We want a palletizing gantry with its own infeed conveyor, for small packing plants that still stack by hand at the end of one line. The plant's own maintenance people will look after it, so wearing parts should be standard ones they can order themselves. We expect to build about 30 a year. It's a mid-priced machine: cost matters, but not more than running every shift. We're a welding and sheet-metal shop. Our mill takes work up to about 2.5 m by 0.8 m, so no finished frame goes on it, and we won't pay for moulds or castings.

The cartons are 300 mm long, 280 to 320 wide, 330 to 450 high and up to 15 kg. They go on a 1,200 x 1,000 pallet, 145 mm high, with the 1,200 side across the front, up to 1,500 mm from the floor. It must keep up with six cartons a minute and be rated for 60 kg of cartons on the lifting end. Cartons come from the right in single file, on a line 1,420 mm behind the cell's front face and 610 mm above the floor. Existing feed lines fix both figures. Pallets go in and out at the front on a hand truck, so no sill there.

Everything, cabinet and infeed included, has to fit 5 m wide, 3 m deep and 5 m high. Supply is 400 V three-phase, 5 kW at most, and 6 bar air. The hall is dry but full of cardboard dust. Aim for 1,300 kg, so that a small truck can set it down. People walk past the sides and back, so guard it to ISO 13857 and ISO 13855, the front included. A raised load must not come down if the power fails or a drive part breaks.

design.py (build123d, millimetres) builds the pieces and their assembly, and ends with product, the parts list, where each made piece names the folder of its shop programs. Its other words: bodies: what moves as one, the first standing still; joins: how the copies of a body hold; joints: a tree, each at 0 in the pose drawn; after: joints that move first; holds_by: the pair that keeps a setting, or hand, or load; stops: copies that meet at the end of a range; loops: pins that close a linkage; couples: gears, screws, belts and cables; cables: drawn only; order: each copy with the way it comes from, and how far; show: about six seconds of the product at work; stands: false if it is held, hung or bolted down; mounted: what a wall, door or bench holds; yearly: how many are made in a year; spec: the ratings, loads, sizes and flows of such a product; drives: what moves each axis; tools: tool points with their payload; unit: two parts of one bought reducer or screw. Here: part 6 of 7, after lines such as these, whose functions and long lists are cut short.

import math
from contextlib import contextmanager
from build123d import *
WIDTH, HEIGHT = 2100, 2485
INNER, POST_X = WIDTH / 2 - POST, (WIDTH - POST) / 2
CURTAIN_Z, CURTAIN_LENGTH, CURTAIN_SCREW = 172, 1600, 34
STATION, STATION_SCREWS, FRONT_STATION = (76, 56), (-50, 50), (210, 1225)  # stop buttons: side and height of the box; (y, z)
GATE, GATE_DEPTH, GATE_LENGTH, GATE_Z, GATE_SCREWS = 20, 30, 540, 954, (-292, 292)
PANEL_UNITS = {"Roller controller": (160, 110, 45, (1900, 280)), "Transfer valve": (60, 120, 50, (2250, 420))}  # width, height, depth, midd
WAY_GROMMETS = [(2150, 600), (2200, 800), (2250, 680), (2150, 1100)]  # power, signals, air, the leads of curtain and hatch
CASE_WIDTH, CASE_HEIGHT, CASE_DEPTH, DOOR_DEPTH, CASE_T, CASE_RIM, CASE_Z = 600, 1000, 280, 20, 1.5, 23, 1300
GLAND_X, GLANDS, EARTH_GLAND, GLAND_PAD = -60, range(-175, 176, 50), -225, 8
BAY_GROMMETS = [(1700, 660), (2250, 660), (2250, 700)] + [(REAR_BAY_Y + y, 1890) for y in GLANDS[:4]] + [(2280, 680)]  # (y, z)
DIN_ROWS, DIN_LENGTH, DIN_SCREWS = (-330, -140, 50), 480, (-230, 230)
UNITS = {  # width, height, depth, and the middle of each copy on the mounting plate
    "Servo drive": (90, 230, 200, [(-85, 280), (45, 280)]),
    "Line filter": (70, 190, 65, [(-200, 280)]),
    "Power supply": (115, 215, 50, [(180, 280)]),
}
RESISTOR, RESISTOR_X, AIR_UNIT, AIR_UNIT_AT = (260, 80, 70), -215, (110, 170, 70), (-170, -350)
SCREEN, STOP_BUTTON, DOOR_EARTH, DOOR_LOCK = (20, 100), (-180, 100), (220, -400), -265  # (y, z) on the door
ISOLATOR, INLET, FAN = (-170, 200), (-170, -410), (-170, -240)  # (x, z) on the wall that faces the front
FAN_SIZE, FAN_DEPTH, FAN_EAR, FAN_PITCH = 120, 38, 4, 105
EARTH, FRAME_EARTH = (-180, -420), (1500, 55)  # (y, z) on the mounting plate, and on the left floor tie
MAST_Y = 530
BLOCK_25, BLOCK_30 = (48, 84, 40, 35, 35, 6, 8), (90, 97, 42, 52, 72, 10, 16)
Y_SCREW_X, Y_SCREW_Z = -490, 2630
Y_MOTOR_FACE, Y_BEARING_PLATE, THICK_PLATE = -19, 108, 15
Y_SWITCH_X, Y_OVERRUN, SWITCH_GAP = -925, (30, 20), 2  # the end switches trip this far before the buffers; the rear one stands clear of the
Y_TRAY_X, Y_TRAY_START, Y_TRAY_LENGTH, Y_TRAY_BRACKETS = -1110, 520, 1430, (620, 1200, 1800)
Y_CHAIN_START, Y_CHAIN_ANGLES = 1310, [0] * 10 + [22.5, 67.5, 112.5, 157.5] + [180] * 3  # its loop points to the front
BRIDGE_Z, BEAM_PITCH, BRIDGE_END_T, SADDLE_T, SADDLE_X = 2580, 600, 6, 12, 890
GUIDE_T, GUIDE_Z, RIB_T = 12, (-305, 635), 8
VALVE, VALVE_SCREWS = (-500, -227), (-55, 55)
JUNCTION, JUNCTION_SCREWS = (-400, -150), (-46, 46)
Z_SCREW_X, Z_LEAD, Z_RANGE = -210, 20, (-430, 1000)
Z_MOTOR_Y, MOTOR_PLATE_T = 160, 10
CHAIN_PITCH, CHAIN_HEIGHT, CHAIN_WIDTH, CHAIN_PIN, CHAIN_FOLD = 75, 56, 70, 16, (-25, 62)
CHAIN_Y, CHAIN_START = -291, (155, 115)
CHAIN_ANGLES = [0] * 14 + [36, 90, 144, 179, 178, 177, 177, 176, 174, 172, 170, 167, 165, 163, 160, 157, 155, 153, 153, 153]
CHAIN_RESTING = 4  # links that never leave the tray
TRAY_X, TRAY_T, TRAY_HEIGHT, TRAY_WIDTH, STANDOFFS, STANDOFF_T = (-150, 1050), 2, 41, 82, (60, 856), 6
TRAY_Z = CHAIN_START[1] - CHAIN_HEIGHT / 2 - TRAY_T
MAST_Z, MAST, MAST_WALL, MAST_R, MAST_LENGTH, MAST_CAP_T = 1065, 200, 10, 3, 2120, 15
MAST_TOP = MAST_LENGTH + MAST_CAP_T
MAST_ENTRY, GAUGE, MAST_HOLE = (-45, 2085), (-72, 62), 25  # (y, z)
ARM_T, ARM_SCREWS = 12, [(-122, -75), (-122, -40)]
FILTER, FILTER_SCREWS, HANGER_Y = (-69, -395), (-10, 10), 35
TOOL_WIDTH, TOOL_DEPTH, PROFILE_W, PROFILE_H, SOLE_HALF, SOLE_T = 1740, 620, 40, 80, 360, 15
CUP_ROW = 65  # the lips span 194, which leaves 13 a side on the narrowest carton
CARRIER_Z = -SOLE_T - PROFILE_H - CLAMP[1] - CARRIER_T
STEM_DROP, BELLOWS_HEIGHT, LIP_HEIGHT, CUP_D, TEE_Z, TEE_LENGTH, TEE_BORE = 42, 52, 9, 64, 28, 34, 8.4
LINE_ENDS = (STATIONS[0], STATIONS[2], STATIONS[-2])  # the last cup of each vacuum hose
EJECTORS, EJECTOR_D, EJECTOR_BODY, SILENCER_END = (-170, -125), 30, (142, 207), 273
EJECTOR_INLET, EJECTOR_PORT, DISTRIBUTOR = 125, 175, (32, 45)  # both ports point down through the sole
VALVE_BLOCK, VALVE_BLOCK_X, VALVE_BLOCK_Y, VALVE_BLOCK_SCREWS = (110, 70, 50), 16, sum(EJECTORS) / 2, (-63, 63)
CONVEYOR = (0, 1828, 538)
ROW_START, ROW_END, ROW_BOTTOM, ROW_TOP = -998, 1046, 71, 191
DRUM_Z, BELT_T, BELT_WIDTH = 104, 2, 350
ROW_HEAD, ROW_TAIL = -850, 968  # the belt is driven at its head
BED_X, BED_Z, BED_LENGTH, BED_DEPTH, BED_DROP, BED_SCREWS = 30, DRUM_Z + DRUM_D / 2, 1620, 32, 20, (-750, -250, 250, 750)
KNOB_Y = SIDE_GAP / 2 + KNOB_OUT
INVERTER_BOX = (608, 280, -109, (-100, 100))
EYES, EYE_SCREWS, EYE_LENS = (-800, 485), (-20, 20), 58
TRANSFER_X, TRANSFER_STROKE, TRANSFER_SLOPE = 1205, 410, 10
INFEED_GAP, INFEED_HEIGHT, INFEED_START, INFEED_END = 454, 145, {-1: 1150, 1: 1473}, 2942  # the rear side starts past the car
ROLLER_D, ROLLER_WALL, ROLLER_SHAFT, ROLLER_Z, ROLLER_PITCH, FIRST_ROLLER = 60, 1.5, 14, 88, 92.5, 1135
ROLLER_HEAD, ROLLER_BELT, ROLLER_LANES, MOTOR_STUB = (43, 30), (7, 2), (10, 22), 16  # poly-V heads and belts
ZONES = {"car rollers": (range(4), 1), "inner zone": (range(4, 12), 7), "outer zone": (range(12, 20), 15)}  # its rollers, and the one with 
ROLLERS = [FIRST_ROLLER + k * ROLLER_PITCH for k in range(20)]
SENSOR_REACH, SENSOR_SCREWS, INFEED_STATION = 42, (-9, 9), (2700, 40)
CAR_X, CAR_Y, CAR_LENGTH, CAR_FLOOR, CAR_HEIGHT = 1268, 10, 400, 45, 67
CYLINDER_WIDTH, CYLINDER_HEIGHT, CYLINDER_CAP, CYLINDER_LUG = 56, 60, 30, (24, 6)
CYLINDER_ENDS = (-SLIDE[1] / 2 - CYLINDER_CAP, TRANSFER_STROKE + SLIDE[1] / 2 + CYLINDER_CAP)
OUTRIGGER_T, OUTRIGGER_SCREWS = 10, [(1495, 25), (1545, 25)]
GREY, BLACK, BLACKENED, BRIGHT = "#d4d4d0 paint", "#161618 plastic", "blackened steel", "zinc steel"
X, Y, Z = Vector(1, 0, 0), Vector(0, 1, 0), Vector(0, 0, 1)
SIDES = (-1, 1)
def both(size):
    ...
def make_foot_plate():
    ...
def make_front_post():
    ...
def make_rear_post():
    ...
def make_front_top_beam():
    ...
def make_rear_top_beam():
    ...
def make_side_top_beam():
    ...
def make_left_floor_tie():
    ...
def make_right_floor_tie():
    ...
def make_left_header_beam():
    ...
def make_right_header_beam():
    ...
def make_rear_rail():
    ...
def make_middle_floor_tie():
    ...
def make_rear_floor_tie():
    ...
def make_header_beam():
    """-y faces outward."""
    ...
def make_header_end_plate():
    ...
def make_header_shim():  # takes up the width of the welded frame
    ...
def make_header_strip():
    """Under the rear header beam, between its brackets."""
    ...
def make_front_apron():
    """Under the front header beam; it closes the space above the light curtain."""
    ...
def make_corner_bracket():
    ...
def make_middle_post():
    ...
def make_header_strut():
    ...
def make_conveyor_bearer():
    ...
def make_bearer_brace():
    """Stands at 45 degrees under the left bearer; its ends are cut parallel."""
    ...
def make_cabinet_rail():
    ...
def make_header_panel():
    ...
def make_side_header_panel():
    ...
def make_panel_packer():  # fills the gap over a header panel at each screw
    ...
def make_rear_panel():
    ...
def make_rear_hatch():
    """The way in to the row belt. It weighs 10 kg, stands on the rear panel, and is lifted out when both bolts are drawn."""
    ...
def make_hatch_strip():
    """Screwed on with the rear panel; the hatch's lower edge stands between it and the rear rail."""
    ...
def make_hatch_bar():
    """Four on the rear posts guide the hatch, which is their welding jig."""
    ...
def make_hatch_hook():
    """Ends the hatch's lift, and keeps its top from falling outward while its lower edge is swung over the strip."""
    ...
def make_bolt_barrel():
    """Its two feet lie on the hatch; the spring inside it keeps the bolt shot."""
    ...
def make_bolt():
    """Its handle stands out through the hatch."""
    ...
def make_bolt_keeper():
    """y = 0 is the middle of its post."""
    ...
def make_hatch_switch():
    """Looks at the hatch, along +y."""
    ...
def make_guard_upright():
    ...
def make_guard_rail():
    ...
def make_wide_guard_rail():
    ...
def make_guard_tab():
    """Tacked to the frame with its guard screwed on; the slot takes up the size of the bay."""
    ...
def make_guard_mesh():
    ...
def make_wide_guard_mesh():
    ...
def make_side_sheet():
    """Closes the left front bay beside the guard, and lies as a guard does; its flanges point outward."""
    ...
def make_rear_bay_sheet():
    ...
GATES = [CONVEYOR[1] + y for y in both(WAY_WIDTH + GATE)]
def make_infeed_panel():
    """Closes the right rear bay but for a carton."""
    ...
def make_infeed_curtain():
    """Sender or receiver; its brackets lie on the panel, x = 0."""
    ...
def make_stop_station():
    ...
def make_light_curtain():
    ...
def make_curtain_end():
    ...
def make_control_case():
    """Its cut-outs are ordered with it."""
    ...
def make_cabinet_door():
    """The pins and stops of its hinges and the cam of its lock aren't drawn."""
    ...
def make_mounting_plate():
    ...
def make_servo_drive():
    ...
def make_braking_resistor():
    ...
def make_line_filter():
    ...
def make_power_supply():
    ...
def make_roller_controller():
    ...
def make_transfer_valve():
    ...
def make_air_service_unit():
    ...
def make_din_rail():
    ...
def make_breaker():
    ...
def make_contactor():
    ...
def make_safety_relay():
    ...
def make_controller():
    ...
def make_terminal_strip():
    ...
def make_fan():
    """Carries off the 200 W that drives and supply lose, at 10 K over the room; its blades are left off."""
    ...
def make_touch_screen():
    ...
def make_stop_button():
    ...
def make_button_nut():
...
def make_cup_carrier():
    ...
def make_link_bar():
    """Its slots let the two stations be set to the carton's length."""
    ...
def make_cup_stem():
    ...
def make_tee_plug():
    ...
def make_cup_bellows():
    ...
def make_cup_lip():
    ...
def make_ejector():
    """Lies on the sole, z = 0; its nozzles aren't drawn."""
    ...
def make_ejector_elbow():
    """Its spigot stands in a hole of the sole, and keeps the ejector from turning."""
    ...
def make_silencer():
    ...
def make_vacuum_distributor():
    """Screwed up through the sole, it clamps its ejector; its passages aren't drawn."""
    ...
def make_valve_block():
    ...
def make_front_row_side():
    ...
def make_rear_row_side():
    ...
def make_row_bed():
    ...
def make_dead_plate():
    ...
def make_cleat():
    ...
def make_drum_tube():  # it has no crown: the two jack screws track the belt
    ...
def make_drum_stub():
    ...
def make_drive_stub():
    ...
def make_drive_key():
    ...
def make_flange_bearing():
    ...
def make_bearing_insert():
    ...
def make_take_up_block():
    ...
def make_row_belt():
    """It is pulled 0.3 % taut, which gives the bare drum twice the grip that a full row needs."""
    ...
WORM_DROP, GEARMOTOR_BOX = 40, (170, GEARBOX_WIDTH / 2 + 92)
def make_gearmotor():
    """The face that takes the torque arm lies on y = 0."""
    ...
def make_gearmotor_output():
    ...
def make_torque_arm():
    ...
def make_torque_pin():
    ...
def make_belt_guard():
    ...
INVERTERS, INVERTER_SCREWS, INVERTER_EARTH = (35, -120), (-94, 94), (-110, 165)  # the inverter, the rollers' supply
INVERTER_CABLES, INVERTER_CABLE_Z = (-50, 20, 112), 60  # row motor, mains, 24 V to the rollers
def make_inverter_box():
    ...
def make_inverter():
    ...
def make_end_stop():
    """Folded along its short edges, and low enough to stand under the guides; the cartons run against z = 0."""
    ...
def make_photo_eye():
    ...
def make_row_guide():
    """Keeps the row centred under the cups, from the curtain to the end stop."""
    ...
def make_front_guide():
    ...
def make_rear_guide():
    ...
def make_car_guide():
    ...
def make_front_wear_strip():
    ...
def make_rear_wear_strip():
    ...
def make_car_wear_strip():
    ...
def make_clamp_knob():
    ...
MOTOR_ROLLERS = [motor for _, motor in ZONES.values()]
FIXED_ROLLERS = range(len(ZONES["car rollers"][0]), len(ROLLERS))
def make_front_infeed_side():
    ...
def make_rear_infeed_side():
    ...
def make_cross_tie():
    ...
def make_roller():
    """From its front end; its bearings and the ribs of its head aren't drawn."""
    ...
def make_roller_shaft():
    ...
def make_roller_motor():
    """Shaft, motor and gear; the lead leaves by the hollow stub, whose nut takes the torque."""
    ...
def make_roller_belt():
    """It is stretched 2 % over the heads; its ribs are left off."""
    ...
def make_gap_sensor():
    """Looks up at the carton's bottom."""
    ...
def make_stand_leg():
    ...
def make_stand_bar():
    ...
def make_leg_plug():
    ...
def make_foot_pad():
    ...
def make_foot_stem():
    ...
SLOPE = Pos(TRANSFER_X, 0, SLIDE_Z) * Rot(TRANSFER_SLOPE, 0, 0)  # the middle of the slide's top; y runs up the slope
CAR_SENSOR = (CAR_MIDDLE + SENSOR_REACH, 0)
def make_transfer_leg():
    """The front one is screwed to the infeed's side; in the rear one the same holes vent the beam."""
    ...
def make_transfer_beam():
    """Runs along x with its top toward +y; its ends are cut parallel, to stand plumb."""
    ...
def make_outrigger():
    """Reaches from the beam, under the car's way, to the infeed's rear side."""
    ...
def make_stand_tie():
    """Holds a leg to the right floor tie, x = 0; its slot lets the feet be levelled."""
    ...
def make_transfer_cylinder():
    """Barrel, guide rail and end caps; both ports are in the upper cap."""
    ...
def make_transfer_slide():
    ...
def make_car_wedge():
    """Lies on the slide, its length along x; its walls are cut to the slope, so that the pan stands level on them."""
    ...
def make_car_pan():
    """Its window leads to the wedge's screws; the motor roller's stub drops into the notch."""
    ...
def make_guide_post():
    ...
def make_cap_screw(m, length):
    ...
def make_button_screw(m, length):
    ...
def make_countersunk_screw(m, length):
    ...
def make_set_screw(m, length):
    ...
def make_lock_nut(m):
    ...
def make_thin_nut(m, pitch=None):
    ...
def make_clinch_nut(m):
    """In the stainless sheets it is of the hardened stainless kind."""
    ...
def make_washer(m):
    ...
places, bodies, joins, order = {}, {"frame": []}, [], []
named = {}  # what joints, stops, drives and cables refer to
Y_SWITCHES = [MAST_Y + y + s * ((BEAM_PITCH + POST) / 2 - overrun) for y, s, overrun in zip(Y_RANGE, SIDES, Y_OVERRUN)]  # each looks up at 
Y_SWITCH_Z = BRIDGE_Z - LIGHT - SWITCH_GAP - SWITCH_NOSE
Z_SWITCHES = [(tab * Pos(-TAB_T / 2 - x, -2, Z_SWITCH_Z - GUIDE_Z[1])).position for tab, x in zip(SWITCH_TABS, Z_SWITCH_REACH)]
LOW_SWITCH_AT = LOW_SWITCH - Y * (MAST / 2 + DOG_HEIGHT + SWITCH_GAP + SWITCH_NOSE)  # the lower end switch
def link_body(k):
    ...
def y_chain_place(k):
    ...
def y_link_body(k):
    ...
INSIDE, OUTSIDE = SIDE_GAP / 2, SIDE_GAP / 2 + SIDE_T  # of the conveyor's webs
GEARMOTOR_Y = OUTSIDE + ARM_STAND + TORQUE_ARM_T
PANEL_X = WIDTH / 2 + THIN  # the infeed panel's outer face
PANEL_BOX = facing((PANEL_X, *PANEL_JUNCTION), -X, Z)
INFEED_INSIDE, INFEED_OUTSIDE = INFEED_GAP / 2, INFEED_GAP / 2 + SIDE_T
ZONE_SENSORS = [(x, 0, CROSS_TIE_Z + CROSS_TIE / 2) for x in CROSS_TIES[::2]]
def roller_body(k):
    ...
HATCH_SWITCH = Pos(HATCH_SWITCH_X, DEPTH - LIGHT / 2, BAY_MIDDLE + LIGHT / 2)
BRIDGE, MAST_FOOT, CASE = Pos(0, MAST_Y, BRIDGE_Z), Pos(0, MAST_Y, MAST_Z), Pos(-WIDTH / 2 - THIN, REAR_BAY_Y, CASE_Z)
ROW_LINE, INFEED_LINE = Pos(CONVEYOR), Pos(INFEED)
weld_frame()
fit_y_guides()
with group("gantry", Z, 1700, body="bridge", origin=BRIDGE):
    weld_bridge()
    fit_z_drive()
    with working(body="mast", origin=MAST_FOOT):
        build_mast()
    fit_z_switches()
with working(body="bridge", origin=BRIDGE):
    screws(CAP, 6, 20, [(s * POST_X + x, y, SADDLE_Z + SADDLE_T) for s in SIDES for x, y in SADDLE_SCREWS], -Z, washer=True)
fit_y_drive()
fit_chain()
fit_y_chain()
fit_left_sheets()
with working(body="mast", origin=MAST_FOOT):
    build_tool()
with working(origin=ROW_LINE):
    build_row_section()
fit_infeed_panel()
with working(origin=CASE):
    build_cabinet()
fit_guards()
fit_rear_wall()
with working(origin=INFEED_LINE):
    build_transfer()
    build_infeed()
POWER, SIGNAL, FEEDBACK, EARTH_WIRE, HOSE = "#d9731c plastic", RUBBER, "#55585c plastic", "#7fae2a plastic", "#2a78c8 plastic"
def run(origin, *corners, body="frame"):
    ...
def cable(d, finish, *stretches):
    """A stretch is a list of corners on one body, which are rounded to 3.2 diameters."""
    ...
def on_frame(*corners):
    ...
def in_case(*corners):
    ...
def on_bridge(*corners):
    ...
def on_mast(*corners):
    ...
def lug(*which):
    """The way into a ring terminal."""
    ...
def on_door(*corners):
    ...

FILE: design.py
def wire_cabinet():
    terminals, wall, (drive_1, drive_2) = DIN_ROWS[0] + 30, 45 - CASE_WIDTH / 2, (y for y, z in UNITS["Servo drive"][3])
    for d, corners in [
        (11, [(INLET[0], wall, INLET[1]), (INLET[0], -215, INLET[1]), (ISOLATOR[0], -215, 190), (ISOLATOR[0], wall, 190)]),  # inlet to isolator
        (11, [(ISOLATOR[0], wall, 210), (ISOLATOR[0], -200, 210), (-84, -200, 210)]),  # to the line filter
        (11, [(-50, -185, 185), (-50, -170, 92.5)]),  # to the breakers, which a comb joins
        (9, [(-45, -170, 7.5), (-45, -170, -30), (-45, 50, -30), (-45, 50, 10)]),  # to the contactors
        (9, [(-45, 55, 90), (-45, 55, 125), (-45, 120, 125), (-45, 120, 90)]),
        (9, [(-80, 135, 10), (-80, 135, -25), (-150, 135, -25), (-150, drive_2 + 30, 120), (-150, drive_2 + 30, 165)]),  # to the servo drives
        (9, [(-200, drive_2, 165), (-200, drive_2, 125), (-200, drive_1, 125), (-200, drive_1, 165)]),  # mains and bus from one to the other
        (7, [(-62, -110, 7.5), (-62, -110, -50), (-62, 190, -50), (-62, 190, 172.5)]),  # 24 V supply
        (7, [(-32, -50, 7.5), (-32, -50, -60), (-32, 2, -60), (-32, 2, terminals)]),  # inverter's feed
        (7, [(-45, 205, 172.5), (-45, 205, terminals)]),  # 24 V to the terminals
        (12, [(-40, -110, terminals), (-40, -110, -185)]),  # controller
        (12, [(-40, 70, terminals), (-40, 70, -190)]),  # safety relay
        *[(5, [(-92, y, -90), (-92, y, -45), (-80, to, -20), (-80, to, 10)]) for y, to in ((55, 60), (100, 115))],  # each contactor's coil
        *[(6, [(-99, y, -140), (-170, y, -140), (-170, to - 25, 100), (-170, to - 25, 165)]) for y, to in ((-110, drive_1), (-50, drive_2))],  # set points
        *[(6, [(-139, y, -140), (-185, y, -140), (-185, to + 15, 90), (-185, to + 15, 165)]) for y, to in ((45, drive_1), (85, drive_2))],  # safety channels
        *[(5, [(-67, y, DIN_ROWS[0]), (-130, y, DIN_ROWS[0]), (-130, y, 110), (-130, to, 140), (-130, to, 165)]) for y, to in ((-30, drive_1 + 35), (10, drive_2 - 35))],  # 24 V for logic and brakes
        (4, [(-67, -195, DIN_ROWS[0]), (-95, -195, DIN_ROWS[0]), (-95, -280, FAN[1]), (FAN[0] + FAN_SIZE / 2, -280, FAN[1])]),  # fan
    ]:
        cable(d, SIGNAL, in_case(*corners))
    # the door carries 24 V only; its leads hang in a loop by the hinges
    cable(5, SIGNAL, in_case((-67, 170, DIN_ROWS[0]), (-200, 240, DIN_ROWS[0]), (-200, 240, -120)), on_door((-270, 190, 0), (-270, 190, SCREEN[1]), (-274, SCREEN[0] + 95.5, SCREEN[1])))
    cable(5, SIGNAL, in_case((-139, 105, -150), (-215, 225, -200), (-215, 225, -120)), on_door((-262, 175, -20), (-262, 150, 10), (-262, STOP_BUTTON[0], 10), (-262, STOP_BUTTON[0], STOP_BUTTON[1] - 10)))
    cable(4, EARTH_WIRE, in_case((INLET[0] + 20, wall - 12, INLET[1]), (INLET[0] + 60, wall - 12, INLET[1])) + lug("case earth", 0))
    cable(4, EARTH_WIRE, lug("case earth", 1)[::-1] + in_case((-120, -100, -440), (-120, 235, -440), (-190, 235, -320)),
          on_door((-262, 215, -300), (-285, 140, -300), (-292, 140, DOOR_EARTH[1])) + [("cabinet door", point) for _, point in lug("door earth", 0)])
    cable(6, EARTH_WIRE, lug("case earth", 2)[::-1] + in_case((GLAND_X, EARTH_GLAND, -475), (GLAND_X, EARTH_GLAND, -560)) + on_frame((-1057, 1660, 300), (-1056, 1580, FRAME_EARTH[1])) + lug("frame earth", 0))
    top = CASE_HEIGHT / 2
    cable(7, SIGNAL, from_drive(7, 1, -150) + in_case((GLAND_X, GLANDS[7], top + 70), (RESISTOR_X, GLANDS[7], top + 70), (RESISTOR_X, GLANDS[7] - 15, top + 35), (RESISTOR_X, RESISTOR[0] / 2, top + 35)))


def gland(k):
    """The way out through the roof of the cabinet."""
    return in_case((GLAND_X, GLANDS[k], CASE_HEIGHT / 2 + 40))


def from_drive(k, drive, x):
    y = UNITS["Servo drive"][3][drive][0]
    return in_case((x, y, 395), (x, y, 435), (GLAND_X, GLANDS[k], 450)) + gland(k)


def from_terminals(k, lane):
    """Up beside the mounting plate."""
    end = math.copysign(210, lane)
    return in_case((-50, end, DIN_ROWS[0]), (-50, lane, DIN_ROWS[0]), (-50, lane, 440), (GLAND_X, GLANDS[k], 455)) + gland(k)


def into_cell(k, x, end):
    """From a gland in the roof through the sheet, up beside the header beam, and along under the top beam."""
    (y, z), top = BAY_GROMMETS[3 + k], 2323 + 14 * k
    return on_frame((CASE.position.X + GLAND_X, y, z), (x, y, z), (x, y, top), (x, end, top))


def wire_y_axis():
    for k, y in enumerate(Y_SWITCHES):
        cable(6, SIGNAL, from_terminals(k, -255 - 10 * k) + into_cell(k, Y_SWITCH_X, y) + on_frame((Y_SWITCH_X, y, Y_SWITCH_Z - SWITCH_TAIL)))
    for k, d, x, plug, low in ((2, 11, -595, 70, 2480), (3, 8, -618, 18, 2462)):
        y, way = Y_MOTOR_FACE + plug - Y_MOTOR_LENGTH, into_cell(k, 10 - INNER, 118)
        cable(d, BLACK, from_drive(k, 0, -60 * k) + way + on_frame((x, 118, way[-1][1].Z), (x, 118, 2499), (x, -60, 2499), (x, y, low), (Y_SCREW_X, y, low), (Y_SCREW_X, y, Y_SCREW_Z - PLUG_REACH)))


def through_y_chain(start, u, lane):
    """Up the header panel, along the tray and through the links, and over the bridge's rear beam to its lane; u: its place across the chain."""
    x, y, head = Y_TRAY_X + u, start[-1][1].Y, Y_CHAIN_PINS[-1][1] - BRIDGE_Z
    rise = on_frame((x, y, 1990), (x, y, Y_CHAIN_Z), (x, Y_CHAIN_START, Y_CHAIN_Z))
    links = [run(y_chain_place(k), *[(CHAIN_PITCH / 2 + v, u, 0) for v in (-1, 1)], body=y_link_body(k)) for k in range(len(Y_CHAIN_ANGLES))]
    back, inboard = Y_CHAIN_END + 135 - u, -POST_X - u
    return [start + rise, *links], on_bridge((x, Y_CHAIN_END + 20, head), (x, back, head), (inboard, back, head), (inboard, lane, 14), (-870, lane, 14))


def through_chain(y):
    """From under the deck up through the tray, and the stretches in the links."""
    rise = on_bridge((DECK_CABLE_HOLE[0] + y * 0.7, DECK_CABLE_HOLE[1], -45), (DECK_CABLE_HOLE[0] + y * 0.7, DECK_CABLE_HOLE[1], 30), (DECK_CABLE_HOLE[0] + y, CHAIN_Y + y, TRAY_Z - 22),
                     (TRAY_HOLE_X - 15, CHAIN_Y + y, TRAY_Z - 22), (TRAY_HOLE_X + 25, CHAIN_Y + y, TRAY_Z + 16), (CHAIN_START[0] - 40, CHAIN_Y + y, TRAY_Z + 16))
    links = [run(BRIDGE * Pos(x, CHAIN_Y + y, z) * Rot(0, -angle, 0), (CHAIN_PITCH / 2 - 1, 0, 0), (CHAIN_PITCH / 2 + 1, 0, 0), body=link_body(k))
             for k, ((x, z), angle) in enumerate(zip(CHAIN_PINS, CHAIN_ANGLES))]
    return rise, links


def down_the_mast(side):
    """In at the top, and out through the sole to the valve block."""
    entry, x, z = MAST_ENTRY[0] + side * 5 - 0.5, -side * 14 - 6, -SOLE_T - 32
    return on_mast((-165 - side * 7, -160, MAST_ENTRY[1] - 12), (-165 - side * 7, entry, MAST_ENTRY[1]), (-50, entry, MAST_ENTRY[1]), (x, -20, 100), (x, -20, z), (x, VALVE_BLOCK_Y + VALVE_BLOCK[1] / 2, z))


def wire_bridge():
    for k, d, finish, u, x, plug in ((4, 8, FEEDBACK, 7, -120, 18), (5, 11, POWER, 19, -190, 70)):
        z, (chain, over) = plug - Z_MOTOR_LENGTH - MOTOR_PLATE_T, through_y_chain(from_drive(k, 1, x), u, Z_MOTOR_Y + 13 - u)
        cable(d, finish, *chain, over + on_bridge((-700, Z_MOTOR_Y, z), (Z_SCREW_X - PLUG_REACH, Z_MOTOR_Y, z)))
    box_x, box_y = JUNCTION
    chain, over = through_y_chain(from_terminals(6, 258), -5, box_y)
    cable(10, SIGNAL, *chain, over + on_bridge((-760, box_y, -17), (box_x - 33, box_y, -17)))
    cable(4, SIGNAL, on_bridge((box_x - 33, box_y - 27, -17), (VALVE[0], box_y - 27, -17), (VALVE[0], VALVE[1] + 15, -17)))
    tail = LOW_SWITCH_AT - Y * SWITCH_TAIL
    cable(4, SIGNAL, on_bridge((box_x + 33, box_y - 9, -17), (-320, box_y - 9, -17), (-290, -190, tail.Z), (-100, -245, tail.Z), (tail.X, -245, tail.Z), tail))
    back = GUIDE_FACE + GUIDE_T + 4
    ways = [[(-60, -back, 180), (-60, -back, 620), (-12, -back - 8, 642), (45, -back, 642)],  # up the front plate; through its rib, and up the side plate
            [(-70, -192, 56), (120, -192, 56), (125, -120, 230), (back, -104, 260), (back, -10, 300), (back, -10, 600)]]
    for switch, y, u, way in zip(Z_SWITCHES, (27, 9), (-6, 6), ways):
        hole, tail = (DECK_CABLE_HOLE[0] + u, DECK_CABLE_HOLE[1] + 14), switch + X * SWITCH_TAIL
        cable(4, FEEDBACK, on_bridge((box_x + 33, box_y + y, -17), (-310, box_y + y, -17), (-270, -175 + y, -60), (*hole, -60), (*hole, 30), *way, tail + X * 20, tail))
    head_x, head_z, port = CHAIN_TOP[0], CHAIN_TOP[1], MAST_TOP - ARM_T + FILTER_PORT
    past, beside = TRAY_X[0] - 12, CHAIN_Y - TRAY_WIDTH / 2 - 10  # the head's leads go round the tray's end and its front wall
    rise, links = through_chain(10)
    cable(7, SIGNAL, on_bridge((box_x + 33, box_y - 27, -17), (-320, box_y - 27, -17), (-260, DECK_CABLE_HOLE[1] + 8, -45)) + rise, *links,
          on_mast((head_x - 20, CHAIN_Y + 10, head_z), (past, CHAIN_Y + 10, head_z)) + down_the_mast(-1))
    outlet = (AIR_UNIT_AT[0] + AIR_UNIT[0] / 2, CASE_WIDTH / 2 + AIR_UNIT[2] / 2, AIR_UNIT_AT[1] + 25)
    chain, over = through_y_chain(in_case(outlet, (Y_TRAY_X - 18 - CASE.position.X, *outlet[1:])), -18, VALVE[1])
    cable(10, HOSE, *chain, over + on_bridge((-800, VALVE[1], -45), (VALVE[0] - 45, VALVE[1], -45)))
    port_x = MAST / 2 + 16
    cable(6, BLACK, on_bridge((*VALVE, -60), (*VALVE, -90), (-400, -250, -90), (port_x, -250, -90), (port_x, -120, -50), (port_x, 2 - BLOCK_30[0] / 2, -50)))
    rise, links = through_chain(-10)
    cable(10, BLACK, on_bridge((VALVE[0] + 45, VALVE[1], -45), (-300, VALVE[1], -45)) + rise, *links,
          on_mast((head_x - 20, CHAIN_Y - 10, head_z), (past, CHAIN_Y - 10, head_z), (past, FILTER[1], port), (FILTER[0] - FILTER_W / 2 - 3, FILTER[1], port)))
    cable(10, BLACK, on_mast((FILTER[0], FILTER[1] + FILTER_W / 2 + 3, port), (FILTER[0], beside, port), (past - 10, beside, port)) + down_the_mast(1))
    z = -SOLE_T - 20
    cable(4, BLACK, on_mast((32, VALVE_BLOCK_Y + VALVE_BLOCK[1] / 2, z), (32, -35, z), (32, -35, 20), (50, *GAUGE), (MAST / 2 - MAST_WALL, *GAUGE)))


def pipe_cups():
    """One ejector to each row: a hose to the two cups at either end, and one to the four in the middle.
    Each is cut into lengths from tee to tee, but is drawn as one through them."""
    z, valve, (left, right), bottom = CARRIER_Z + TEE_Z, VALVE_BLOCK_X + VALVE_BLOCK[0] / 2, (EJECTOR_PORT + x for x in both(DISTRIBUTOR[0])), -SOLE_T - DISTRIBUTOR[1]
    for s, y in zip(SIDES, EJECTORS):
        row = s * CUP_ROW
        cable(8, BLACK, on_mast((valve, y, -42), (EJECTOR_INLET, y, -42), (EJECTOR_INLET, y, -10)))
        cable(4, BLACK, on_mast((valve, y, bottom + 6), (left, y, bottom + 6)))  # to the vacuum switch
        cable(8, HOSE, on_mast((EJECTOR_PORT, y, bottom), (EJECTOR_PORT, y, -90), (-345, y, -90), (-390, y, 0), (-500, row, -18), (-525, row, z), (LINE_ENDS[0] + 5, row, z)))
        cable(8, HOSE, on_mast((right, y, bottom + 8), (280 - s * 20, y, bottom + 8), (280 - s * 20, row, z), (LINE_ENDS[1] + 5, row, z)))
        cable(8, HOSE, on_mast((right, y, -30), (430, y, -30), (480, y, -5), (525, y, 28), (590, y, 28), (640, y, -15), (810, (y + row) / 2, -30), (822, row, z), (LINE_ENDS[2] + 5, row, z)))


def from_floor(k):
    """From the terminal strip out through the floor of the cabinet."""
    return in_case((-50, GLANDS[k] + 25, DIN_ROWS[0] - 30), (-50, GLANDS[k] + 25, -410), (GLAND_X, GLANDS[k], -460), (GLAND_X, GLANDS[k], -560))


def through_sheet(k, u=0):
    y, z = BAY_GROMMETS[k]
    return on_frame((CASE.position.X + GLAND_X, y + u, z), (-1025, y + u, z))


def on_infeed(*corners, body="frame"):
    return run(INFEED_LINE, *corners, body=body)


def wire_floor():
    """Along the outside of the left floor tie, and under the ties."""
    end, lane = CURTAIN_Z - 7, -WIDTH / 2 - 6
    cable(6, SIGNAL, from_floor(0) + on_frame((lane - 8, 1700, 100), (lane, 1400, 90), (lane, 330, 90), (lane, 260, 12), (-975, 220, 12), (-940, 180, 12), (-940, 110, end), (-935, 70, end)))
    cable(6, SIGNAL, from_floor(1) + on_frame((lane - 16, 1700, 12), (-1000, 1600, 12), (975, 1600, 12), (975, 220, 12), (940, 180, 12), (940, 110, end), (935, 70, end)))
    cable(6, SIGNAL, from_floor(2) + on_frame((lane - 8, 1760, 115), (lane, 1400, 105), (lane, 400, 105), (lane, 330, 160), (-1030, 310, 300))
          + run(named["front stop"], (0, 100, STATION[1] / 2), (0, STATION[0] / 2, STATION[1] / 2)))
    top, bed = CONVEYOR[2] + ROW_TOP, CONVEYOR[2] + BED_Z + 3.5  # the far eye's lead lies on the bed, under the end stop's inner place
    for k, x, u in zip((3, 4), EYES, (-4, 4)):
        eye, web = Vector(x - 14, CONVEYOR[1] - KNOB_Y, top + 14), CONVEYOR[1] - INSIDE + 8 + u / 4
        inside = [(-850, web, bed), (eye.X - 100, web, bed), (eye.X - 65, web, top + 14)] if u > 0 else []
        cable(6, SIGNAL, from_floor(k) + through_sheet(0, u) + on_frame((-1025, web, top + 36 + u), (-880, web, top + 36 + u), *inside, eye - X * 30, eye))
    outlet = (AIR_UNIT_AT[0], CASE_WIDTH / 2 + 15, AIR_UNIT_AT[1])
    cable(6, SIGNAL, from_floor(7) + in_case((outlet[0] + 45, outlet[1], -560), (outlet[0] + 45, *outlet[1:])))


def wire_conveyor():
    """Behind the row conveyor, and through the infeed panel."""
    rear, box = CONVEYOR[1] + OUTSIDE + 16, ROW_LINE * Pos(INVERTER_BOX[0], 0, INVERTER_BOX[2])
    row_motor, supply, rollers = INVERTER_CABLES
    z, plug, low = INVERTER_CABLE_Z, INVERTERS[0] + 70, BAY_GROMMETS[1][1] - box.position.Z
    power, signal, air, leads = WAY_GROMMETS
    cable(12, SIGNAL, from_floor(5) + through_sheet(1) + on_frame((-500, *BAY_GROMMETS[1]), (-380, rear, BAY_GROMMETS[1][1]))
          + run(box, (supply - 90, OUTSIDE + 16, low), (supply, OUTSIDE + 45, low), (supply, OUTSIDE + 45, z), (supply, plug, z)))
    cable(9, SIGNAL, run(box, (-85, INVERTERS[0] - 20, z), (-120, INVERTERS[0] - 20, z), (-120, INVERTERS[1], z), (-85, INVERTERS[1], z)))
    cable(4, EARTH_WIRE, run(box, (-20, plug, 25), (-20, INVERTER_EARTH[1], 25)) + lug("box earth", 0))
    cable(9, SIGNAL, run(box, (row_motor, plug, z), (row_motor, OUTSIDE + 35, z), (row_motor, OUTSIDE + 35, low - 25), (-900, OUTSIDE + 35, low - 25))
          + run(ROW_LINE * Pos(ROW_HEAD, GEARMOTOR_Y, DRUM_Z), *[(GEARMOTOR_BOX[0] + x, GEARMOTOR_BOX[1] - 12, -WORM_DROP) for x in (100, 40)]))
    cable(8, SIGNAL, run(box, (85, INVERTERS[1], z), (rollers + 6, INVERTERS[1], z), (rollers, 150, z), (rollers, power[0] - CONVEYOR[1], z))
          + on_frame((860, *power), (PANEL_X + 32, *power), (PANEL_X + 32, power[0], controller(1, 0, 35)[2]), controller(1, 32, 35)))
    (y, w), outlet = BAY_GROMMETS[-1], (AIR_UNIT_AT[0] + 45, CASE_WIDTH / 2 + 50, AIR_UNIT_AT[1])
    cable(8, BLACK, in_case(outlet, (*outlet[:2], -520)) + on_frame((CASE.position.X + outlet[0], y, w), (-480, y, w), (-360, rear, w), (820, rear, w), (920, *air),
                                                                     (PANEL_X + 32, *air), (PANEL_X + 32, air[0], VALVE_AT[1] + VALVE_SIZE[1] / 2)))
    y, w = BAY_GROMMETS[2]
    cable(10, SIGNAL, from_floor(6) + through_sheet(2) + on_frame((-500, y, w), (-380, rear, w), (800, rear, w), (900, signal[0], w + 40), (960, *signal), (PANEL_X + 46, *signal)) + socket_of(-1, 0)[::-1])
    outward = lambda y, z: on_frame((1010, leads[0] + y, leads[1] + z), (PANEL_X + 26, leads[0] + y, leads[1] + z))
    bar, top = WIDTH / 2 - 22, GATE_Z + GATE_LENGTH / 2
    cable(4, SIGNAL, on_frame((bar, GATES[0], top), (bar, GATES[0], top + 45), (bar, 2100, top + 45), (990, leads[0], leads[1] + 60), (990, leads[0], leads[1] + 4)) + outward(0, 4) + socket_of(1, -9)[::-1])
    cable(4, SIGNAL, on_frame((bar, GATES[1] + GATE / 2, leads[1] - 3), (bar, 2080, leads[1] - 3), (990, leads[0] - 4, leads[1] - 3)) + outward(-4, -3) + socket_of(1, -27)[::-1])
    cable(4, FEEDBACK, run(HATCH_SWITCH, (15, -12, 12), (45, -12, 12), (100, -12, 3), (950, -12, 3)) + on_frame((935, 2280, 1060), (985, leads[0] + 4, leads[1] - 3)) + outward(4, -3) + socket_of(1, 9)[::-1])
    cable(6, SIGNAL, socket_of(1, 27) + run(named["panel stop"], (-3, -80, 17), (-3, -STATION[0] / 2, 17)))
    cable(5, SIGNAL, socket_of(-1, 27) + on_frame((PANEL_X + 10, 2222, 740), (PANEL_X + 10, 2200, 560), (PANEL_X + 10, 2200, controller(1, 0, -35)[2]), controller(1, 12, -35)))


CONTROLLER_SIZE, CONTROLLER_AT = PANEL_UNITS["Roller controller"][:2], PANEL_UNITS["Roller controller"][3]
VALVE_SIZE, VALVE_AT = PANEL_UNITS["Transfer valve"][:2], PANEL_UNITS["Transfer valve"][3]


def controller(end, x, z):
    """A socket in the roller controller's front (-1) or rear face."""
    return PANEL_X + x, CONTROLLER_AT[0] + end * CONTROLLER_SIZE[0] / 2, CONTROLLER_AT[1] + z


def socket_of(side, y):
    """The way out of a socket on the panel's junction box."""
    return run(PANEL_BOX, *[(side * x, y, -17) for x in (33, 75)])

def wire_infeed():
    def under_beam(k):
        """Along the rear side and the outrigger, under the beam, toward the panel; the cables lie side by side."""
        y, z = INFEED_OUTSIDE + OUTRIGGER_T + 8 + 7 * k, -30
        return on_infeed((1490, y, z), (1300, y, z - 14), (1262, y, -105), (1150, y, -105))

    def to_controller(k):
        x, y, z = controller(-1, 30, 42 - 24 * k)
        return under_beam(k) + on_frame((x, y - 70, z), (x, y, z))

    rear, stub = INFEED_OUTSIDE + OUTRIGGER_T + 8, INFEED_GAP / 2 + MOTOR_STUB
    for k, (x, y, z) in enumerate(ZONE_SENSORS):
        x -= SENSOR_REACH
        cable(4, SIGNAL, on_infeed((x, y, z), (x, y, -10), (x, rear + 7 * k, -10)) + to_controller(k))
    for k, motor in enumerate(MOTOR_ROLLERS[1:], 2):
        x, y = ROLLERS[motor], rear + 7 * k
        cable(6, SIGNAL, on_infeed((x, stub, ROLLER_Z), (x, y + 4, ROLLER_Z), (x - 40, y, 20), (1570, y, 20)) + to_controller(k))
    x, y = INFEED_STATION[0] - STATION[0] / 2, rear + 28
    cable(6, SIGNAL, on_infeed((x, y - 7, 10), (x - 60, y, 10), (1570, y, 10)) + under_beam(4)
          + on_frame((1115, 1760, 195), (1115, 2060, 195), (1115, 2178, 260), (1115, 2178, 760)) + socket_of(-1, -27)[::-1])
    # the car's two leads hang in a loop, from the car's edge to the controller under the middle of its way
    top, (x, y), lane = CONTROLLER_AT[1] + CONTROLLER_SIZE[1] / 2, CAR_SENSOR, CAR_Y + INFEED_OUTSIDE
    for d, u, corners in ((6, 50, [(ROLLERS[1], CAR_Y + stub, ROLLER_Z), (ROLLERS[1], lane + 38, ROLLER_Z), (1100, lane + 38, ROLLER_Z), (1100, lane + 38, 20)]),
                          (4, 30, [(x - SENSOR_REACH, y + 15, 54), (x - SENSOR_REACH, y + 45, 52), (TRANSFER_X + 32, y + 72, 52), (1090, y + 72, 52), (1084, lane - 40, 70), (1084, lane - 25, 125),
                                   (1084, lane + 20, 125), (1084, lane + 20, 20)])):
        cable(d, SIGNAL, on_infeed(*corners, body="car"), on_frame((PANEL_X + 30, CONTROLLER_AT[0] + u, top + 40), (PANEL_X + 30, CONTROLLER_AT[0] + u, top)))
    cap, face = CYLINDER_ENDS[1] - CYLINDER_CAP / 2, VALVE_AT[0] - VALVE_SIZE[0] / 2
    for z, w in ((-28, 25), (-46, 0)):
        cable(6, BLACK, on_frame((PANEL_X + 36, face, VALVE_AT[1] + w), (PANEL_X + 36, face - 28, VALVE_AT[1] + w), (1140, 2100, VALVE_AT[1] + w))
              + run(INFEED_LINE * SLOPE, (-65, cap, z), (-CYLINDER_WIDTH / 2, cap, z)))
    cable(4, SIGNAL, run(INFEED_LINE * SLOPE, (-CYLINDER_WIDTH / 2, 440, -48), (-60, 440, -48)) + on_frame((PANEL_X + 30, CONTROLLER_AT[0] - 50, top + 50), (PANEL_X + 30, CONTROLLER_AT[0] - 50, top)))
    x, y, z = controller(1, 36, 0)
    cable(4, SIGNAL, on_frame((x, VALVE_AT[0], VALVE_AT[1] - VALVE_SIZE[1] / 2), (x, VALVE_AT[0], z), (x, y, z)))


wire_cabinet()
wire_y_axis()
wire_bridge()
pipe_cups()
wire_floor()
wire_conveyor()
wire_infeed()


def placed(piece, shape):
    return [place * shape for place in places[piece]]


if __name__ == "__main__":
    assembly = Compound(children=[
        *placed("Foot plate", make_foot_plate()),  # Foot plate
        *placed("Front post", make_front_post()),  # Front post
        *placed("Rear post", make_rear_post()),  # Rear post
        *placed("Front top beam", make_front_top_beam()),  # Front top beam
        *placed("Rear top beam", make_rear_top_beam()),  # Rear top beam
        *placed("Side top beam", make_side_top_beam()),  # Side top beam
        *placed("Left floor tie", make_left_floor_tie()),  # Left floor tie
        *placed("Right floor tie", make_right_floor_tie()),  # Right floor tie
        *placed("Left header beam", make_left_header_beam()),  # Left header beam
        *placed("Right header beam", make_right_header_beam()),  # Right header beam
        *placed("Rear rail", make_rear_rail()),  # Rear rail
        *placed("Middle floor tie", make_middle_floor_tie()),  # Middle floor tie
        *placed("Rear floor tie", make_rear_floor_tie()),  # Rear floor tie
        *placed("Header beam", make_header_beam()),  # Header beam
        *placed("Header end plate", make_header_end_plate()),  # Header end plate
        *placed("Header shim", make_header_shim()),  # Header shim
        *placed("Header strip", make_header_strip()),  # Header strip
        *placed("Front apron", make_front_apron()),  # Front apron
        *placed("Corner bracket", make_corner_bracket()),  # Corner bracket
        *placed("Middle post", make_middle_post()),  # Middle post
        *placed("Header strut", make_header_strut()),  # Header strut
        *placed("Conveyor bearer", make_conveyor_bearer()),  # Conveyor bearer
        *placed("Bearer brace", make_bearer_brace()),  # Bearer brace
        *placed("Cabinet rail", make_cabinet_rail()),  # Cabinet rail
        *placed("Header panel", make_header_panel()),  # Header panel
        *placed("Side header panel", make_side_header_panel()),  # Side header panel
        *placed("Panel packer", make_panel_packer()),  # Panel packer
        *placed("Rear panel", make_rear_panel()),  # Rear panel
        *placed("Rear hatch", make_rear_hatch()),  # Rear hatch
        *placed("Hatch strip", make_hatch_strip()),  # Hatch strip
        *placed("Hatch bar", make_hatch_bar()),  # Hatch bar
        *placed("Hatch hook", make_hatch_hook()),  # Hatch hook
        *placed("Bolt barrel", make_bolt_barrel()),  # Bolt barrel
        *placed("Bolt", make_bolt()),  # Bolt
        *placed("Bolt keeper", make_bolt_keeper()),  # Bolt keeper
        *placed("Hatch switch", make_hatch_switch()),  # Hatch switch
        *placed("Guard upright", make_guard_upright()),  # Guard upright
        *placed("Guard rail", make_guard_rail()),  # Guard rail
        *placed("Wide guard rail", make_wide_guard_rail()),  # Wide guard rail
        *placed("Guard tab", make_guard_tab()),  # Guard tab
        *placed("Guard mesh", make_guard_mesh()),  # Guard mesh
        *placed("Wide guard mesh", make_wide_guard_mesh()),  # Wide guard mesh
        *placed("Side sheet", make_side_sheet()),  # Side sheet
        *placed("Rear bay sheet", make_rear_bay_sheet()),  # Rear bay sheet
        *placed("Infeed panel", make_infeed_panel()),  # Infeed panel
        *placed("Infeed curtain", make_infeed_curtain()),  # Infeed curtain
        *placed("Stop station", make_stop_station()),  # Stop station
        *placed("Light curtain", make_light_curtain()),  # Light curtain
        *placed("Curtain end", make_curtain_end()),  # Curtain end
        *placed("Control case", make_control_case()),  # Control case
        *placed("Cabinet door", make_cabinet_door()),  # Cabinet door
        *placed("Mounting plate", make_mounting_plate()),  # Mounting plate
        *placed("Servo drive", make_servo_drive()),  # Servo drive
        *placed("Braking resistor", make_braking_resistor()),  # Braking resistor
        *placed("Line filter", make_line_filter()),  # Line filter
        *placed("Power supply", make_power_supply()),  # Power supply
        *placed("Roller controller", make_roller_controller()),  # Roller controller
        *placed("Transfer valve", make_transfer_valve()),  # Transfer valve
        *placed("Air service unit", make_air_service_unit()),  # Air service unit
        *placed("DIN rail", make_din_rail()),  # DIN rail
        *placed("Breaker", make_breaker()),  # Breaker
        *placed("Contactor", make_contactor()),  # Contactor
        *placed("Safety relay", make_safety_relay()),  # Safety relay
        *placed("Controller", make_controller()),  # Controller
        *placed("Terminal strip", make_terminal_strip()),  # Terminal strip
        *placed("Fan", make_fan()),  # Fan
        *placed("Touch screen", make_touch_screen()),  # Touch screen
        *placed("Stop button", make_stop_button()),  # Stop button
        *placed("Button nut", make_button_nut()),  # Button nut
        *placed("Isolator", make_isolator()),  # Isolator
        *placed("Supply inlet", make_supply_inlet()),  # Supply inlet
        *placed("Earth lug", make_earth_lug()),  # Earth lug
        *placed("Serrated lock washer", make_serrated_lock_washer()),  # Serrated lock washer
        *placed("Cable gland", make_cable_gland()),  # Cable gland
        *placed("Grommet", make_grommet()),  # Grommet
        *placed("Thin grommet", make_thin_grommet()),  # Thin grommet
        *placed("Mast grommet", make_mast_grommet()),  # Mast grommet
        *placed("Tube plug", make_tube_plug()),  # Tube plug
        *placed("Stiffener plug", make_stiffener_plug()),  # Stiffener plug
        *placed("Frame rivet nut", make_frame_rivet_nut()),  # Frame rivet nut
        *placed("Guard rivet nut", make_guard_rivet_nut()),  # Guard rivet nut
        *placed("Leg rivet nut", make_leg_rivet_nut()),  # Leg rivet nut
        *placed("Y rail", make_y_rail()),  # Y rail
        *placed("Y block", make_y_block()),  # Y block
        *placed("Z rail", make_z_rail()),  # Z rail
        *placed("Z block", make_z_block()),  # Z block
        *placed("Z brake", make_z_brake()),  # Z brake
        *placed("Brake valve", make_brake_valve()),  # Brake valve
        *placed("Y screw", make_y_screw()),  # Y screw
        *placed("Shim pack", make_shim_pack()),  # Shim pack
        *placed("Y nut", make_y_nut()),  # Y nut
        *placed("Z screw", make_z_screw()),  # Z screw
        *placed("Z nut", make_z_nut()),  # Z nut
        *placed("Screw locknut", make_screw_locknut()),  # Screw locknut
        *placed("Spindle locknut", make_spindle_locknut()),  # Spindle locknut
        *placed("Y outer ring", make_y_outer_ring()),  # Y outer ring
        *placed("Y inner ring", make_y_inner_ring()),  # Y inner ring
        *placed("Z outer ring", make_z_outer_ring()),  # Z outer ring
        *placed("Z inner ring", make_z_inner_ring()),  # Z inner ring
        *placed("Y motor", make_y_motor()),  # Y motor
        *placed("Z motor", make_z_motor()),  # Z motor
        *placed("Y motor shaft", make_motor_shaft()),  # Y motor shaft
        *placed("Z motor shaft", make_motor_shaft()),  # Z motor shaft
        *placed("Y buffer", make_y_buffer()),  # Y buffer
        *placed("Z buffer", make_z_buffer()),  # Z buffer
        *placed("Proximity switch", make_proximity_switch()),  # Proximity switch
        *placed("Flush switch", make_proximity_switch()),  # Flush switch
        *placed("Junction box", make_junction_box()),  # Junction box
        *placed("Rail pad", make_rail_pad()),  # Rail pad
        *placed("Plain rail pad", make_plain_rail_pad()),  # Plain rail pad
        *placed("Motor cheek", make_motor_cheek()),  # Motor cheek
        *placed("Cheek shim", make_cheek_shim()),  # Cheek shim
        *placed("Tail shim", make_tail_shim()),  # Tail shim
        *placed("Y bearing plate", make_y_bearing_plate()),  # Y bearing plate
        *placed("Y tail plate", make_y_tail_plate()),  # Y tail plate
        *placed("Y motor bell", make_y_motor_bell()),  # Y motor bell
        *placed("Y bearing housing", make_y_bearing_housing()),  # Y bearing housing
        *placed("Y bearing cap", make_y_bearing_cap()),  # Y bearing cap
        *placed("Y coupling", make_y_coupling()),  # Y coupling
        *placed("Y motor cover", make_y_motor_cover()),  # Y motor cover
        *placed("Y stop tab", make_y_stop_tab()),  # Y stop tab
        *placed("Y switch tab", make_y_switch_tab()),  # Y switch tab
        *placed("Bridge beam", make_bridge_beam()),  # Bridge beam
        *placed("Bridge stiffener", make_bridge_stiffener()),  # Bridge stiffener
        *placed("Bridge end plate", make_bridge_end_plate()),  # Bridge end plate
        *placed("Saddle", make_saddle()),  # Saddle
        *placed("Y stop lug", make_y_stop_lug()),  # Y stop lug
        *placed("Deck", make_deck()),  # Deck
        *placed("Guide plate", make_guide_plate()),  # Guide plate
        *placed("Side guide plate", make_side_guide_plate()),  # Side guide plate
        *placed("Front foot", make_front_foot()),  # Front foot
        *placed("Side foot", make_side_foot()),  # Side foot
        *placed("Side rib", make_side_rib()),  # Side rib
        *placed("Front rib", make_front_rib()),  # Front rib
        *placed("Lower rib", make_lower_rib()),  # Lower rib
        *placed("Switch tab", make_switch_tab()),  # Switch tab
        *placed("Y nut block", make_y_nut_block()),  # Y nut block
        *placed("Nut shim", make_nut_shim()),  # Nut shim
        *placed("Z nut housing", make_z_nut_housing()),  # Z nut housing
        *placed("Z nut spindle", make_z_nut_spindle()),  # Z nut spindle
        *placed("Spindle key", make_spindle_key()),  # Spindle key
        *placed("Z motor plate", make_z_motor_plate()),  # Z motor plate
        *placed("Motor pulley", make_motor_pulley()),  # Motor pulley
        *placed("Spindle pulley", make_spindle_pulley()),  # Spindle pulley
        *placed("Z belt", make_z_belt()),  # Z belt
        *placed("Z belt cover", make_z_belt_cover()),  # Z belt cover
        *placed("Spacer", make_spacer()),  # Spacer
        *placed("Chain link", make_chain_link()),  # Chain link
        *placed("Chain anchor", make_chain_anchor()),  # Chain anchor
        *placed("Chain head", make_chain_head()),  # Chain head
        *placed("Chain tray", make_chain_tray()),  # Chain tray
        *placed("Tray standoff", make_tray_standoff()),  # Tray standoff
        *placed("Y chain tray", make_y_chain_tray()),  # Y chain tray
        *placed("Y tray bracket", make_y_tray_bracket()),  # Y tray bracket
        *placed("Y chain arm", make_y_chain_arm()),  # Y chain arm
        *placed("Mast tube", make_mast_tube()),  # Mast tube
        *placed("Mast cap", make_mast_cap()),  # Mast cap
        *placed("Mast sole", make_mast_sole()),  # Mast sole
        *placed("Side gusset", make_side_gusset()),  # Side gusset
        *placed("Front gusset", make_front_gusset()),  # Front gusset
        *placed("Z stop", make_z_stop()),  # Z stop
        *placed("Switch dog", make_switch_dog()),  # Switch dog
        *placed("Head base", make_head_base()),  # Head base
        *placed("Head outer wall", make_head_outer_wall()),  # Head outer wall
        *placed("Head inner wall", make_head_inner_wall()),  # Head inner wall
        *placed("Head top", make_head_top()),  # Head top
        *placed("Head brace", make_head_brace()),  # Head brace
        *placed("Head gusset", make_head_gusset()),  # Head gusset
        *placed("Screw collar", make_screw_collar()),  # Screw collar
        *placed("Chain arm", make_chain_arm()),  # Chain arm
        *placed("Filter head", make_filter_head()),  # Filter head
        *placed("Filter body", make_filter_body()),  # Filter body
        *placed("Filter guard", make_filter_guard()),  # Filter guard
        *placed("Filter bowl", make_filter_bowl()),  # Filter bowl
        *placed("Air gauge", make_air_gauge()),  # Air gauge
        *placed("Long profile", make_long_profile()),  # Long profile
        *placed("End profile", make_end_profile()),  # End profile
        *placed("Black corner plate", make_corner_plate()),  # Black corner plate
        *placed("Corner plate", make_corner_plate()),  # Corner plate
        *placed("Slot nut", make_slot_nut()),  # Slot nut
        *placed("Carrier clamp", make_carrier_clamp()),  # Carrier clamp
        *placed("Cup carrier", make_cup_carrier()),  # Cup carrier
        *placed("Link bar", make_link_bar()),  # Link bar
        *placed("Cup stem", make_cup_stem()),  # Cup stem
        *placed("Tee plug", make_tee_plug()),  # Tee plug
        *placed("Cup bellows", make_cup_bellows()),  # Cup bellows
        *placed("Cup lip", make_cup_lip()),  # Cup lip
        *placed("Ejector", make_ejector()),  # Ejector
        *placed("Ejector elbow", make_ejector_elbow()),  # Ejector elbow
        *placed("Silencer", make_silencer()),  # Silencer
        *placed("Vacuum distributor", make_vacuum_distributor()),  # Vacuum distributor
        *placed("Valve block", make_valve_block()),  # Valve block
        *placed("Front row side", make_front_row_side()),  # Front row side
        *placed("Rear row side", make_rear_row_side()),  # Rear row side
        *placed("Row bed", make_row_bed()),  # Row bed
        *placed("Dead plate", make_dead_plate()),  # Dead plate
        *placed("Cleat", make_cleat()),  # Cleat
        *placed("Drum tube", make_drum_tube()),  # Drum tube
        *placed("Drum stub", make_drum_stub()),  # Drum stub
        *placed("Drive stub", make_drive_stub()),  # Drive stub
        *placed("Drive key", make_drive_key()),  # Drive key
        *placed("Flange bearing", make_flange_bearing()),  # Flange bearing
        *placed("Bearing insert", make_bearing_insert()),  # Bearing insert
        *placed("Take-up block", make_take_up_block()),  # Take-up block
        *placed("Row belt", make_row_belt()),  # Row belt
        *placed("Gearmotor", make_gearmotor()),  # Gearmotor
        *placed("Gearmotor output", make_gearmotor_output()),  # Gearmotor output
        *placed("Torque arm", make_torque_arm()),  # Torque arm
        *placed("Torque pin", make_torque_pin()),  # Torque pin
        *placed("Belt guard", make_belt_guard()),  # Belt guard
        *placed("Inverter box", make_inverter_box()),  # Inverter box
        *placed("Roller supply", make_inverter()),  # Roller supply
        *placed("Inverter", make_inverter()),  # Inverter
        *placed("End stop", make_end_stop()),  # End stop
        *placed("Photo-eye", make_photo_eye()),  # Photo-eye
        *placed("Row guide", make_row_guide()),  # Row guide
        *placed("Front guide", make_front_guide()),  # Front guide
        *placed("Rear guide", make_rear_guide()),  # Rear guide
        *placed("Car guide", make_car_guide()),  # Car guide
        *placed("Front wear strip", make_front_wear_strip()),  # Front wear strip
        *placed("Rear wear strip", make_rear_wear_strip()),  # Rear wear strip
        *placed("Car wear strip", make_car_wear_strip()),  # Car wear strip
        *placed("Clamp knob", make_clamp_knob()),  # Clamp knob
        *placed("Front infeed side", make_front_infeed_side()),  # Front infeed side
        *placed("Rear infeed side", make_rear_infeed_side()),  # Rear infeed side
        *placed("Cross tie", make_cross_tie()),  # Cross tie
        *placed("Motor roller", make_roller()),  # Motor roller
        *placed("Roller", make_roller()),  # Roller
        *placed("Roller shaft", make_roller_shaft()),  # Roller shaft
        *placed("Roller motor", make_roller_motor()),  # Roller motor
        *placed("Roller belt", make_roller_belt()),  # Roller belt
        *placed("Gap sensor", make_gap_sensor()),  # Gap sensor
        *placed("Stand leg", make_stand_leg()),  # Stand leg
        *placed("Stand bar", make_stand_bar()),  # Stand bar
        *placed("Leg plug", make_leg_plug()),  # Leg plug
        *placed("Foot pad", make_foot_pad()),  # Foot pad
        *placed("Foot stem", make_foot_stem()),  # Foot stem
        *placed("Transfer leg", make_transfer_leg()),  # Transfer leg
        *placed("Transfer beam", make_transfer_beam()),  # Transfer beam
        *placed("Outrigger", make_outrigger()),  # Outrigger
        *placed("Stand tie", make_stand_tie()),  # Stand tie
        *placed("Transfer cylinder", make_transfer_cylinder()),  # Transfer cylinder
        *placed("Transfer slide", make_transfer_slide()),  # Transfer slide
        *placed("Car wedge", make_car_wedge()),  # Car wedge
        *placed("Car pan", make_car_pan()),  # Car pan
        *placed("Guide post", make_guide_post()),  # Guide post
        *placed("Button screw M4x8", make_button_screw(4, 8)),  # Button screw M4x8
        *placed("Button screw M4x12", make_button_screw(4, 12)),  # Button screw M4x12
        *placed("Button screw M4x16", make_button_screw(4, 16)),  # Button screw M4x16
        *placed("Button screw M5x8", make_button_screw(5, 8)),  # Button screw M5x8
        *placed("Button screw M5x10", make_button_screw(5, 10)),  # Button screw M5x10
        *placed("Button screw M5x12", make_button_screw(5, 12)),  # Button screw M5x12
        *placed("Button screw M6x10", make_button_screw(6, 10)),  # Button screw M6x10
        *placed("Button screw M6x12", make_button_screw(6, 12)),  # Button screw M6x12
        *placed("Button screw M6x16", make_button_screw(6, 16)),  # Button screw M6x16
        *placed("Button screw M8x12", make_button_screw(8, 12)),  # Button screw M8x12
        *placed("Button screw M8x16", make_button_screw(8, 16)),  # Button screw M8x16
        *placed("Button screw M8x20", make_button_screw(8, 20)),  # Button screw M8x20
        *placed("Button screw M8x25", make_button_screw(8, 25)),  # Button screw M8x25
        *placed("Button screw M10x30", make_button_screw(10, 30)),  # Button screw M10x30
        *placed("Cap screw M4x8", make_cap_screw(4, 8)),  # Cap screw M4x8
        *placed("Cap screw M5x8", make_cap_screw(5, 8)),  # Cap screw M5x8
        *placed("Cap screw M5x10", make_cap_screw(5, 10)),  # Cap screw M5x10
        *placed("Cap screw M5x12", make_cap_screw(5, 12)),  # Cap screw M5x12
        *placed("Cap screw M5x16", make_cap_screw(5, 16)),  # Cap screw M5x16
        *placed("Cap screw M5x20", make_cap_screw(5, 20)),  # Cap screw M5x20
        *placed("Cap screw M5x25", make_cap_screw(5, 25)),  # Cap screw M5x25
        *placed("Cap screw M6x10", make_cap_screw(6, 10)),  # Cap screw M6x10
        *placed("Cap screw M6x12", make_cap_screw(6, 12)),  # Cap screw M6x12
        *placed("Cap screw M6x16", make_cap_screw(6, 16)),  # Cap screw M6x16
        *placed("Cap screw M6x20", make_cap_screw(6, 20)),  # Cap screw M6x20
        *placed("Cap screw M6x40", make_cap_screw(6, 40)),  # Cap screw M6x40
        *placed("Cap screw M8x16", make_cap_screw(8, 16)),  # Cap screw M8x16
        *placed("Cap screw M8x20", make_cap_screw(8, 20)),  # Cap screw M8x20
        *placed("Cap screw M8x25", make_cap_screw(8, 25)),  # Cap screw M8x25
        *placed("Cap screw M8x30", make_cap_screw(8, 30)),  # Cap screw M8x30
        *placed("Cap screw M8x35", make_cap_screw(8, 35)),  # Cap screw M8x35
        *placed("Cap screw M8x60", make_cap_screw(8, 60)),  # Cap screw M8x60
        *placed("Cap screw M10x25", make_cap_screw(10, 25)),  # Cap screw M10x25
        *placed("Cap screw M10x30", make_cap_screw(10, 30)),  # Cap screw M10x30
        *placed("Cap screw M10x35", make_cap_screw(10, 35)),  # Cap screw M10x35
        *placed("Cap screw M10x40", make_cap_screw(10, 40)),  # Cap screw M10x40
        *placed("Cap screw M10x70", make_cap_screw(10, 70)),  # Cap screw M10x70
        *placed("Clinch nut M4", make_clinch_nut(4)),  # Clinch nut M4
        *placed("Clinch nut M5", make_clinch_nut(5)),  # Clinch nut M5
        *placed("Clinch nut M6", make_clinch_nut(6)),  # Clinch nut M6
        *placed("Countersunk screw M5x16", make_countersunk_screw(5, 16)),  # Countersunk screw M5x16
        *placed("Lock nut M4", make_lock_nut(4)),  # Lock nut M4
        *placed("Lock nut M5", make_lock_nut(5)),  # Lock nut M5
        *placed("Lock nut M10", make_lock_nut(10)),  # Lock nut M10
        *placed("Set screw M6x6", make_set_screw(6, 6)),  # Set screw M6x6
        *placed("Set screw M6x10", make_set_screw(6, 10)),  # Set screw M6x10
        *placed("Set screw M8x25", make_set_screw(8, 25)),  # Set screw M8x25
        *placed("Set screw M8x50", make_set_screw(8, 50)),  # Set screw M8x50
        *placed("Thin nut M8", make_thin_nut(8)),  # Thin nut M8
        *placed("Thin nut M12", make_thin_nut(12)),  # Thin nut M12
        *placed("Thin nut M12x1", make_thin_nut(12, 1)),  # Thin nut M12x1
        *placed("Washer M5", make_washer(5)),  # Washer M5
        *placed("Washer M6", make_washer(6)),  # Washer M6
        *placed("Washer M8", make_washer(8)),  # Washer M8
        *placed("Washer M10", make_washer(10)),  # Washer M10
    ])


def world(origin, *point):
    return list((origin * Pos(*point)).position)


def drum_joint(name, body, x):
    return {"name": name, "type": "hinge", "on": "frame", "moves": body, "at": world(ROW_LINE, x, 0, DRUM_Z), "axis": [0, -1, 0]}


def roller_name(k):
    """A motor roller's joint bears the name of its zone."""
    return next((zone for zone, (_, motor) in ZONES.items() if motor == k), roller_body(k))


def roller_joint(k):
    return {"name": roller_name(k), "type": "hinge", "on": "frame" if k in FIXED_ROLLERS else "car", "moves": roller_body(k), "at": world(INFEED_LINE, ROLLERS[k], 0, ROLLER_Z), "axis": [0, -1, 0]}


def roller_couple(k, motor):
    """Each roller is belted to its neighbour on the motor's side."""
    j = k + (1 if k < motor else -1)
    return {"follows": roller_name(k), "drive": roller_name(j), "between": [named["roller", k][1], named["roller", j][1]], "belt": named["belt", min(j, k)]}


def chain_hinge(angles, k, first):
    """The tray keeps the first link from folding down."""
    bend = angles[k] - angles[k - 1]
    return {"type": "hinge", "range": [(CHAIN_FOLD[0] if k > first else 0) - bend, CHAIN_FOLD[1] - bend], **({"limp": True} if k > first else {})}

def chain_joint(k):
    return {"name": f"chain pin {k + 1}", "on": link_body(k - 1), "moves": link_body(k), "at": world(BRIDGE, CHAIN_PINS[k][0], CHAIN_Y, CHAIN_PINS[k][1]),
            "axis": [0, -1, 0], **chain_hinge(CHAIN_ANGLES, k, CHAIN_RESTING)}


def y_chain_joint(k):
    return {"name": f"Y chain pin {k + 1}", "on": y_link_body(k - 1), "moves": y_link_body(k), "at": [Y_TRAY_X, *Y_CHAIN_PINS[k]], "axis": [-1, 0, 0], **chain_hinge(Y_CHAIN_ANGLES, k, 1)}


def thrust(torque, lead, efficiency):
    return round(2 * math.pi * torque * efficiency / (lead / 1000), -1)


# The pallet, 1200 wide and 1000 deep, stands centred at marks on the floor, from y 360 to 1360: over its rear row the tool stays clear of the conveyor
# End stop and cups stand set for the longest row; for that pallet the stop goes to its inner holes, and the four link bars close up about the middle.
PICK_Y, CARTON = CONVEYOR[1] - MAST_Y, 350
CUP_Z = MAST_Z + CARRIER_Z - STEM_DROP - BELLOWS_HEIGHT - LIP_HEIGHT
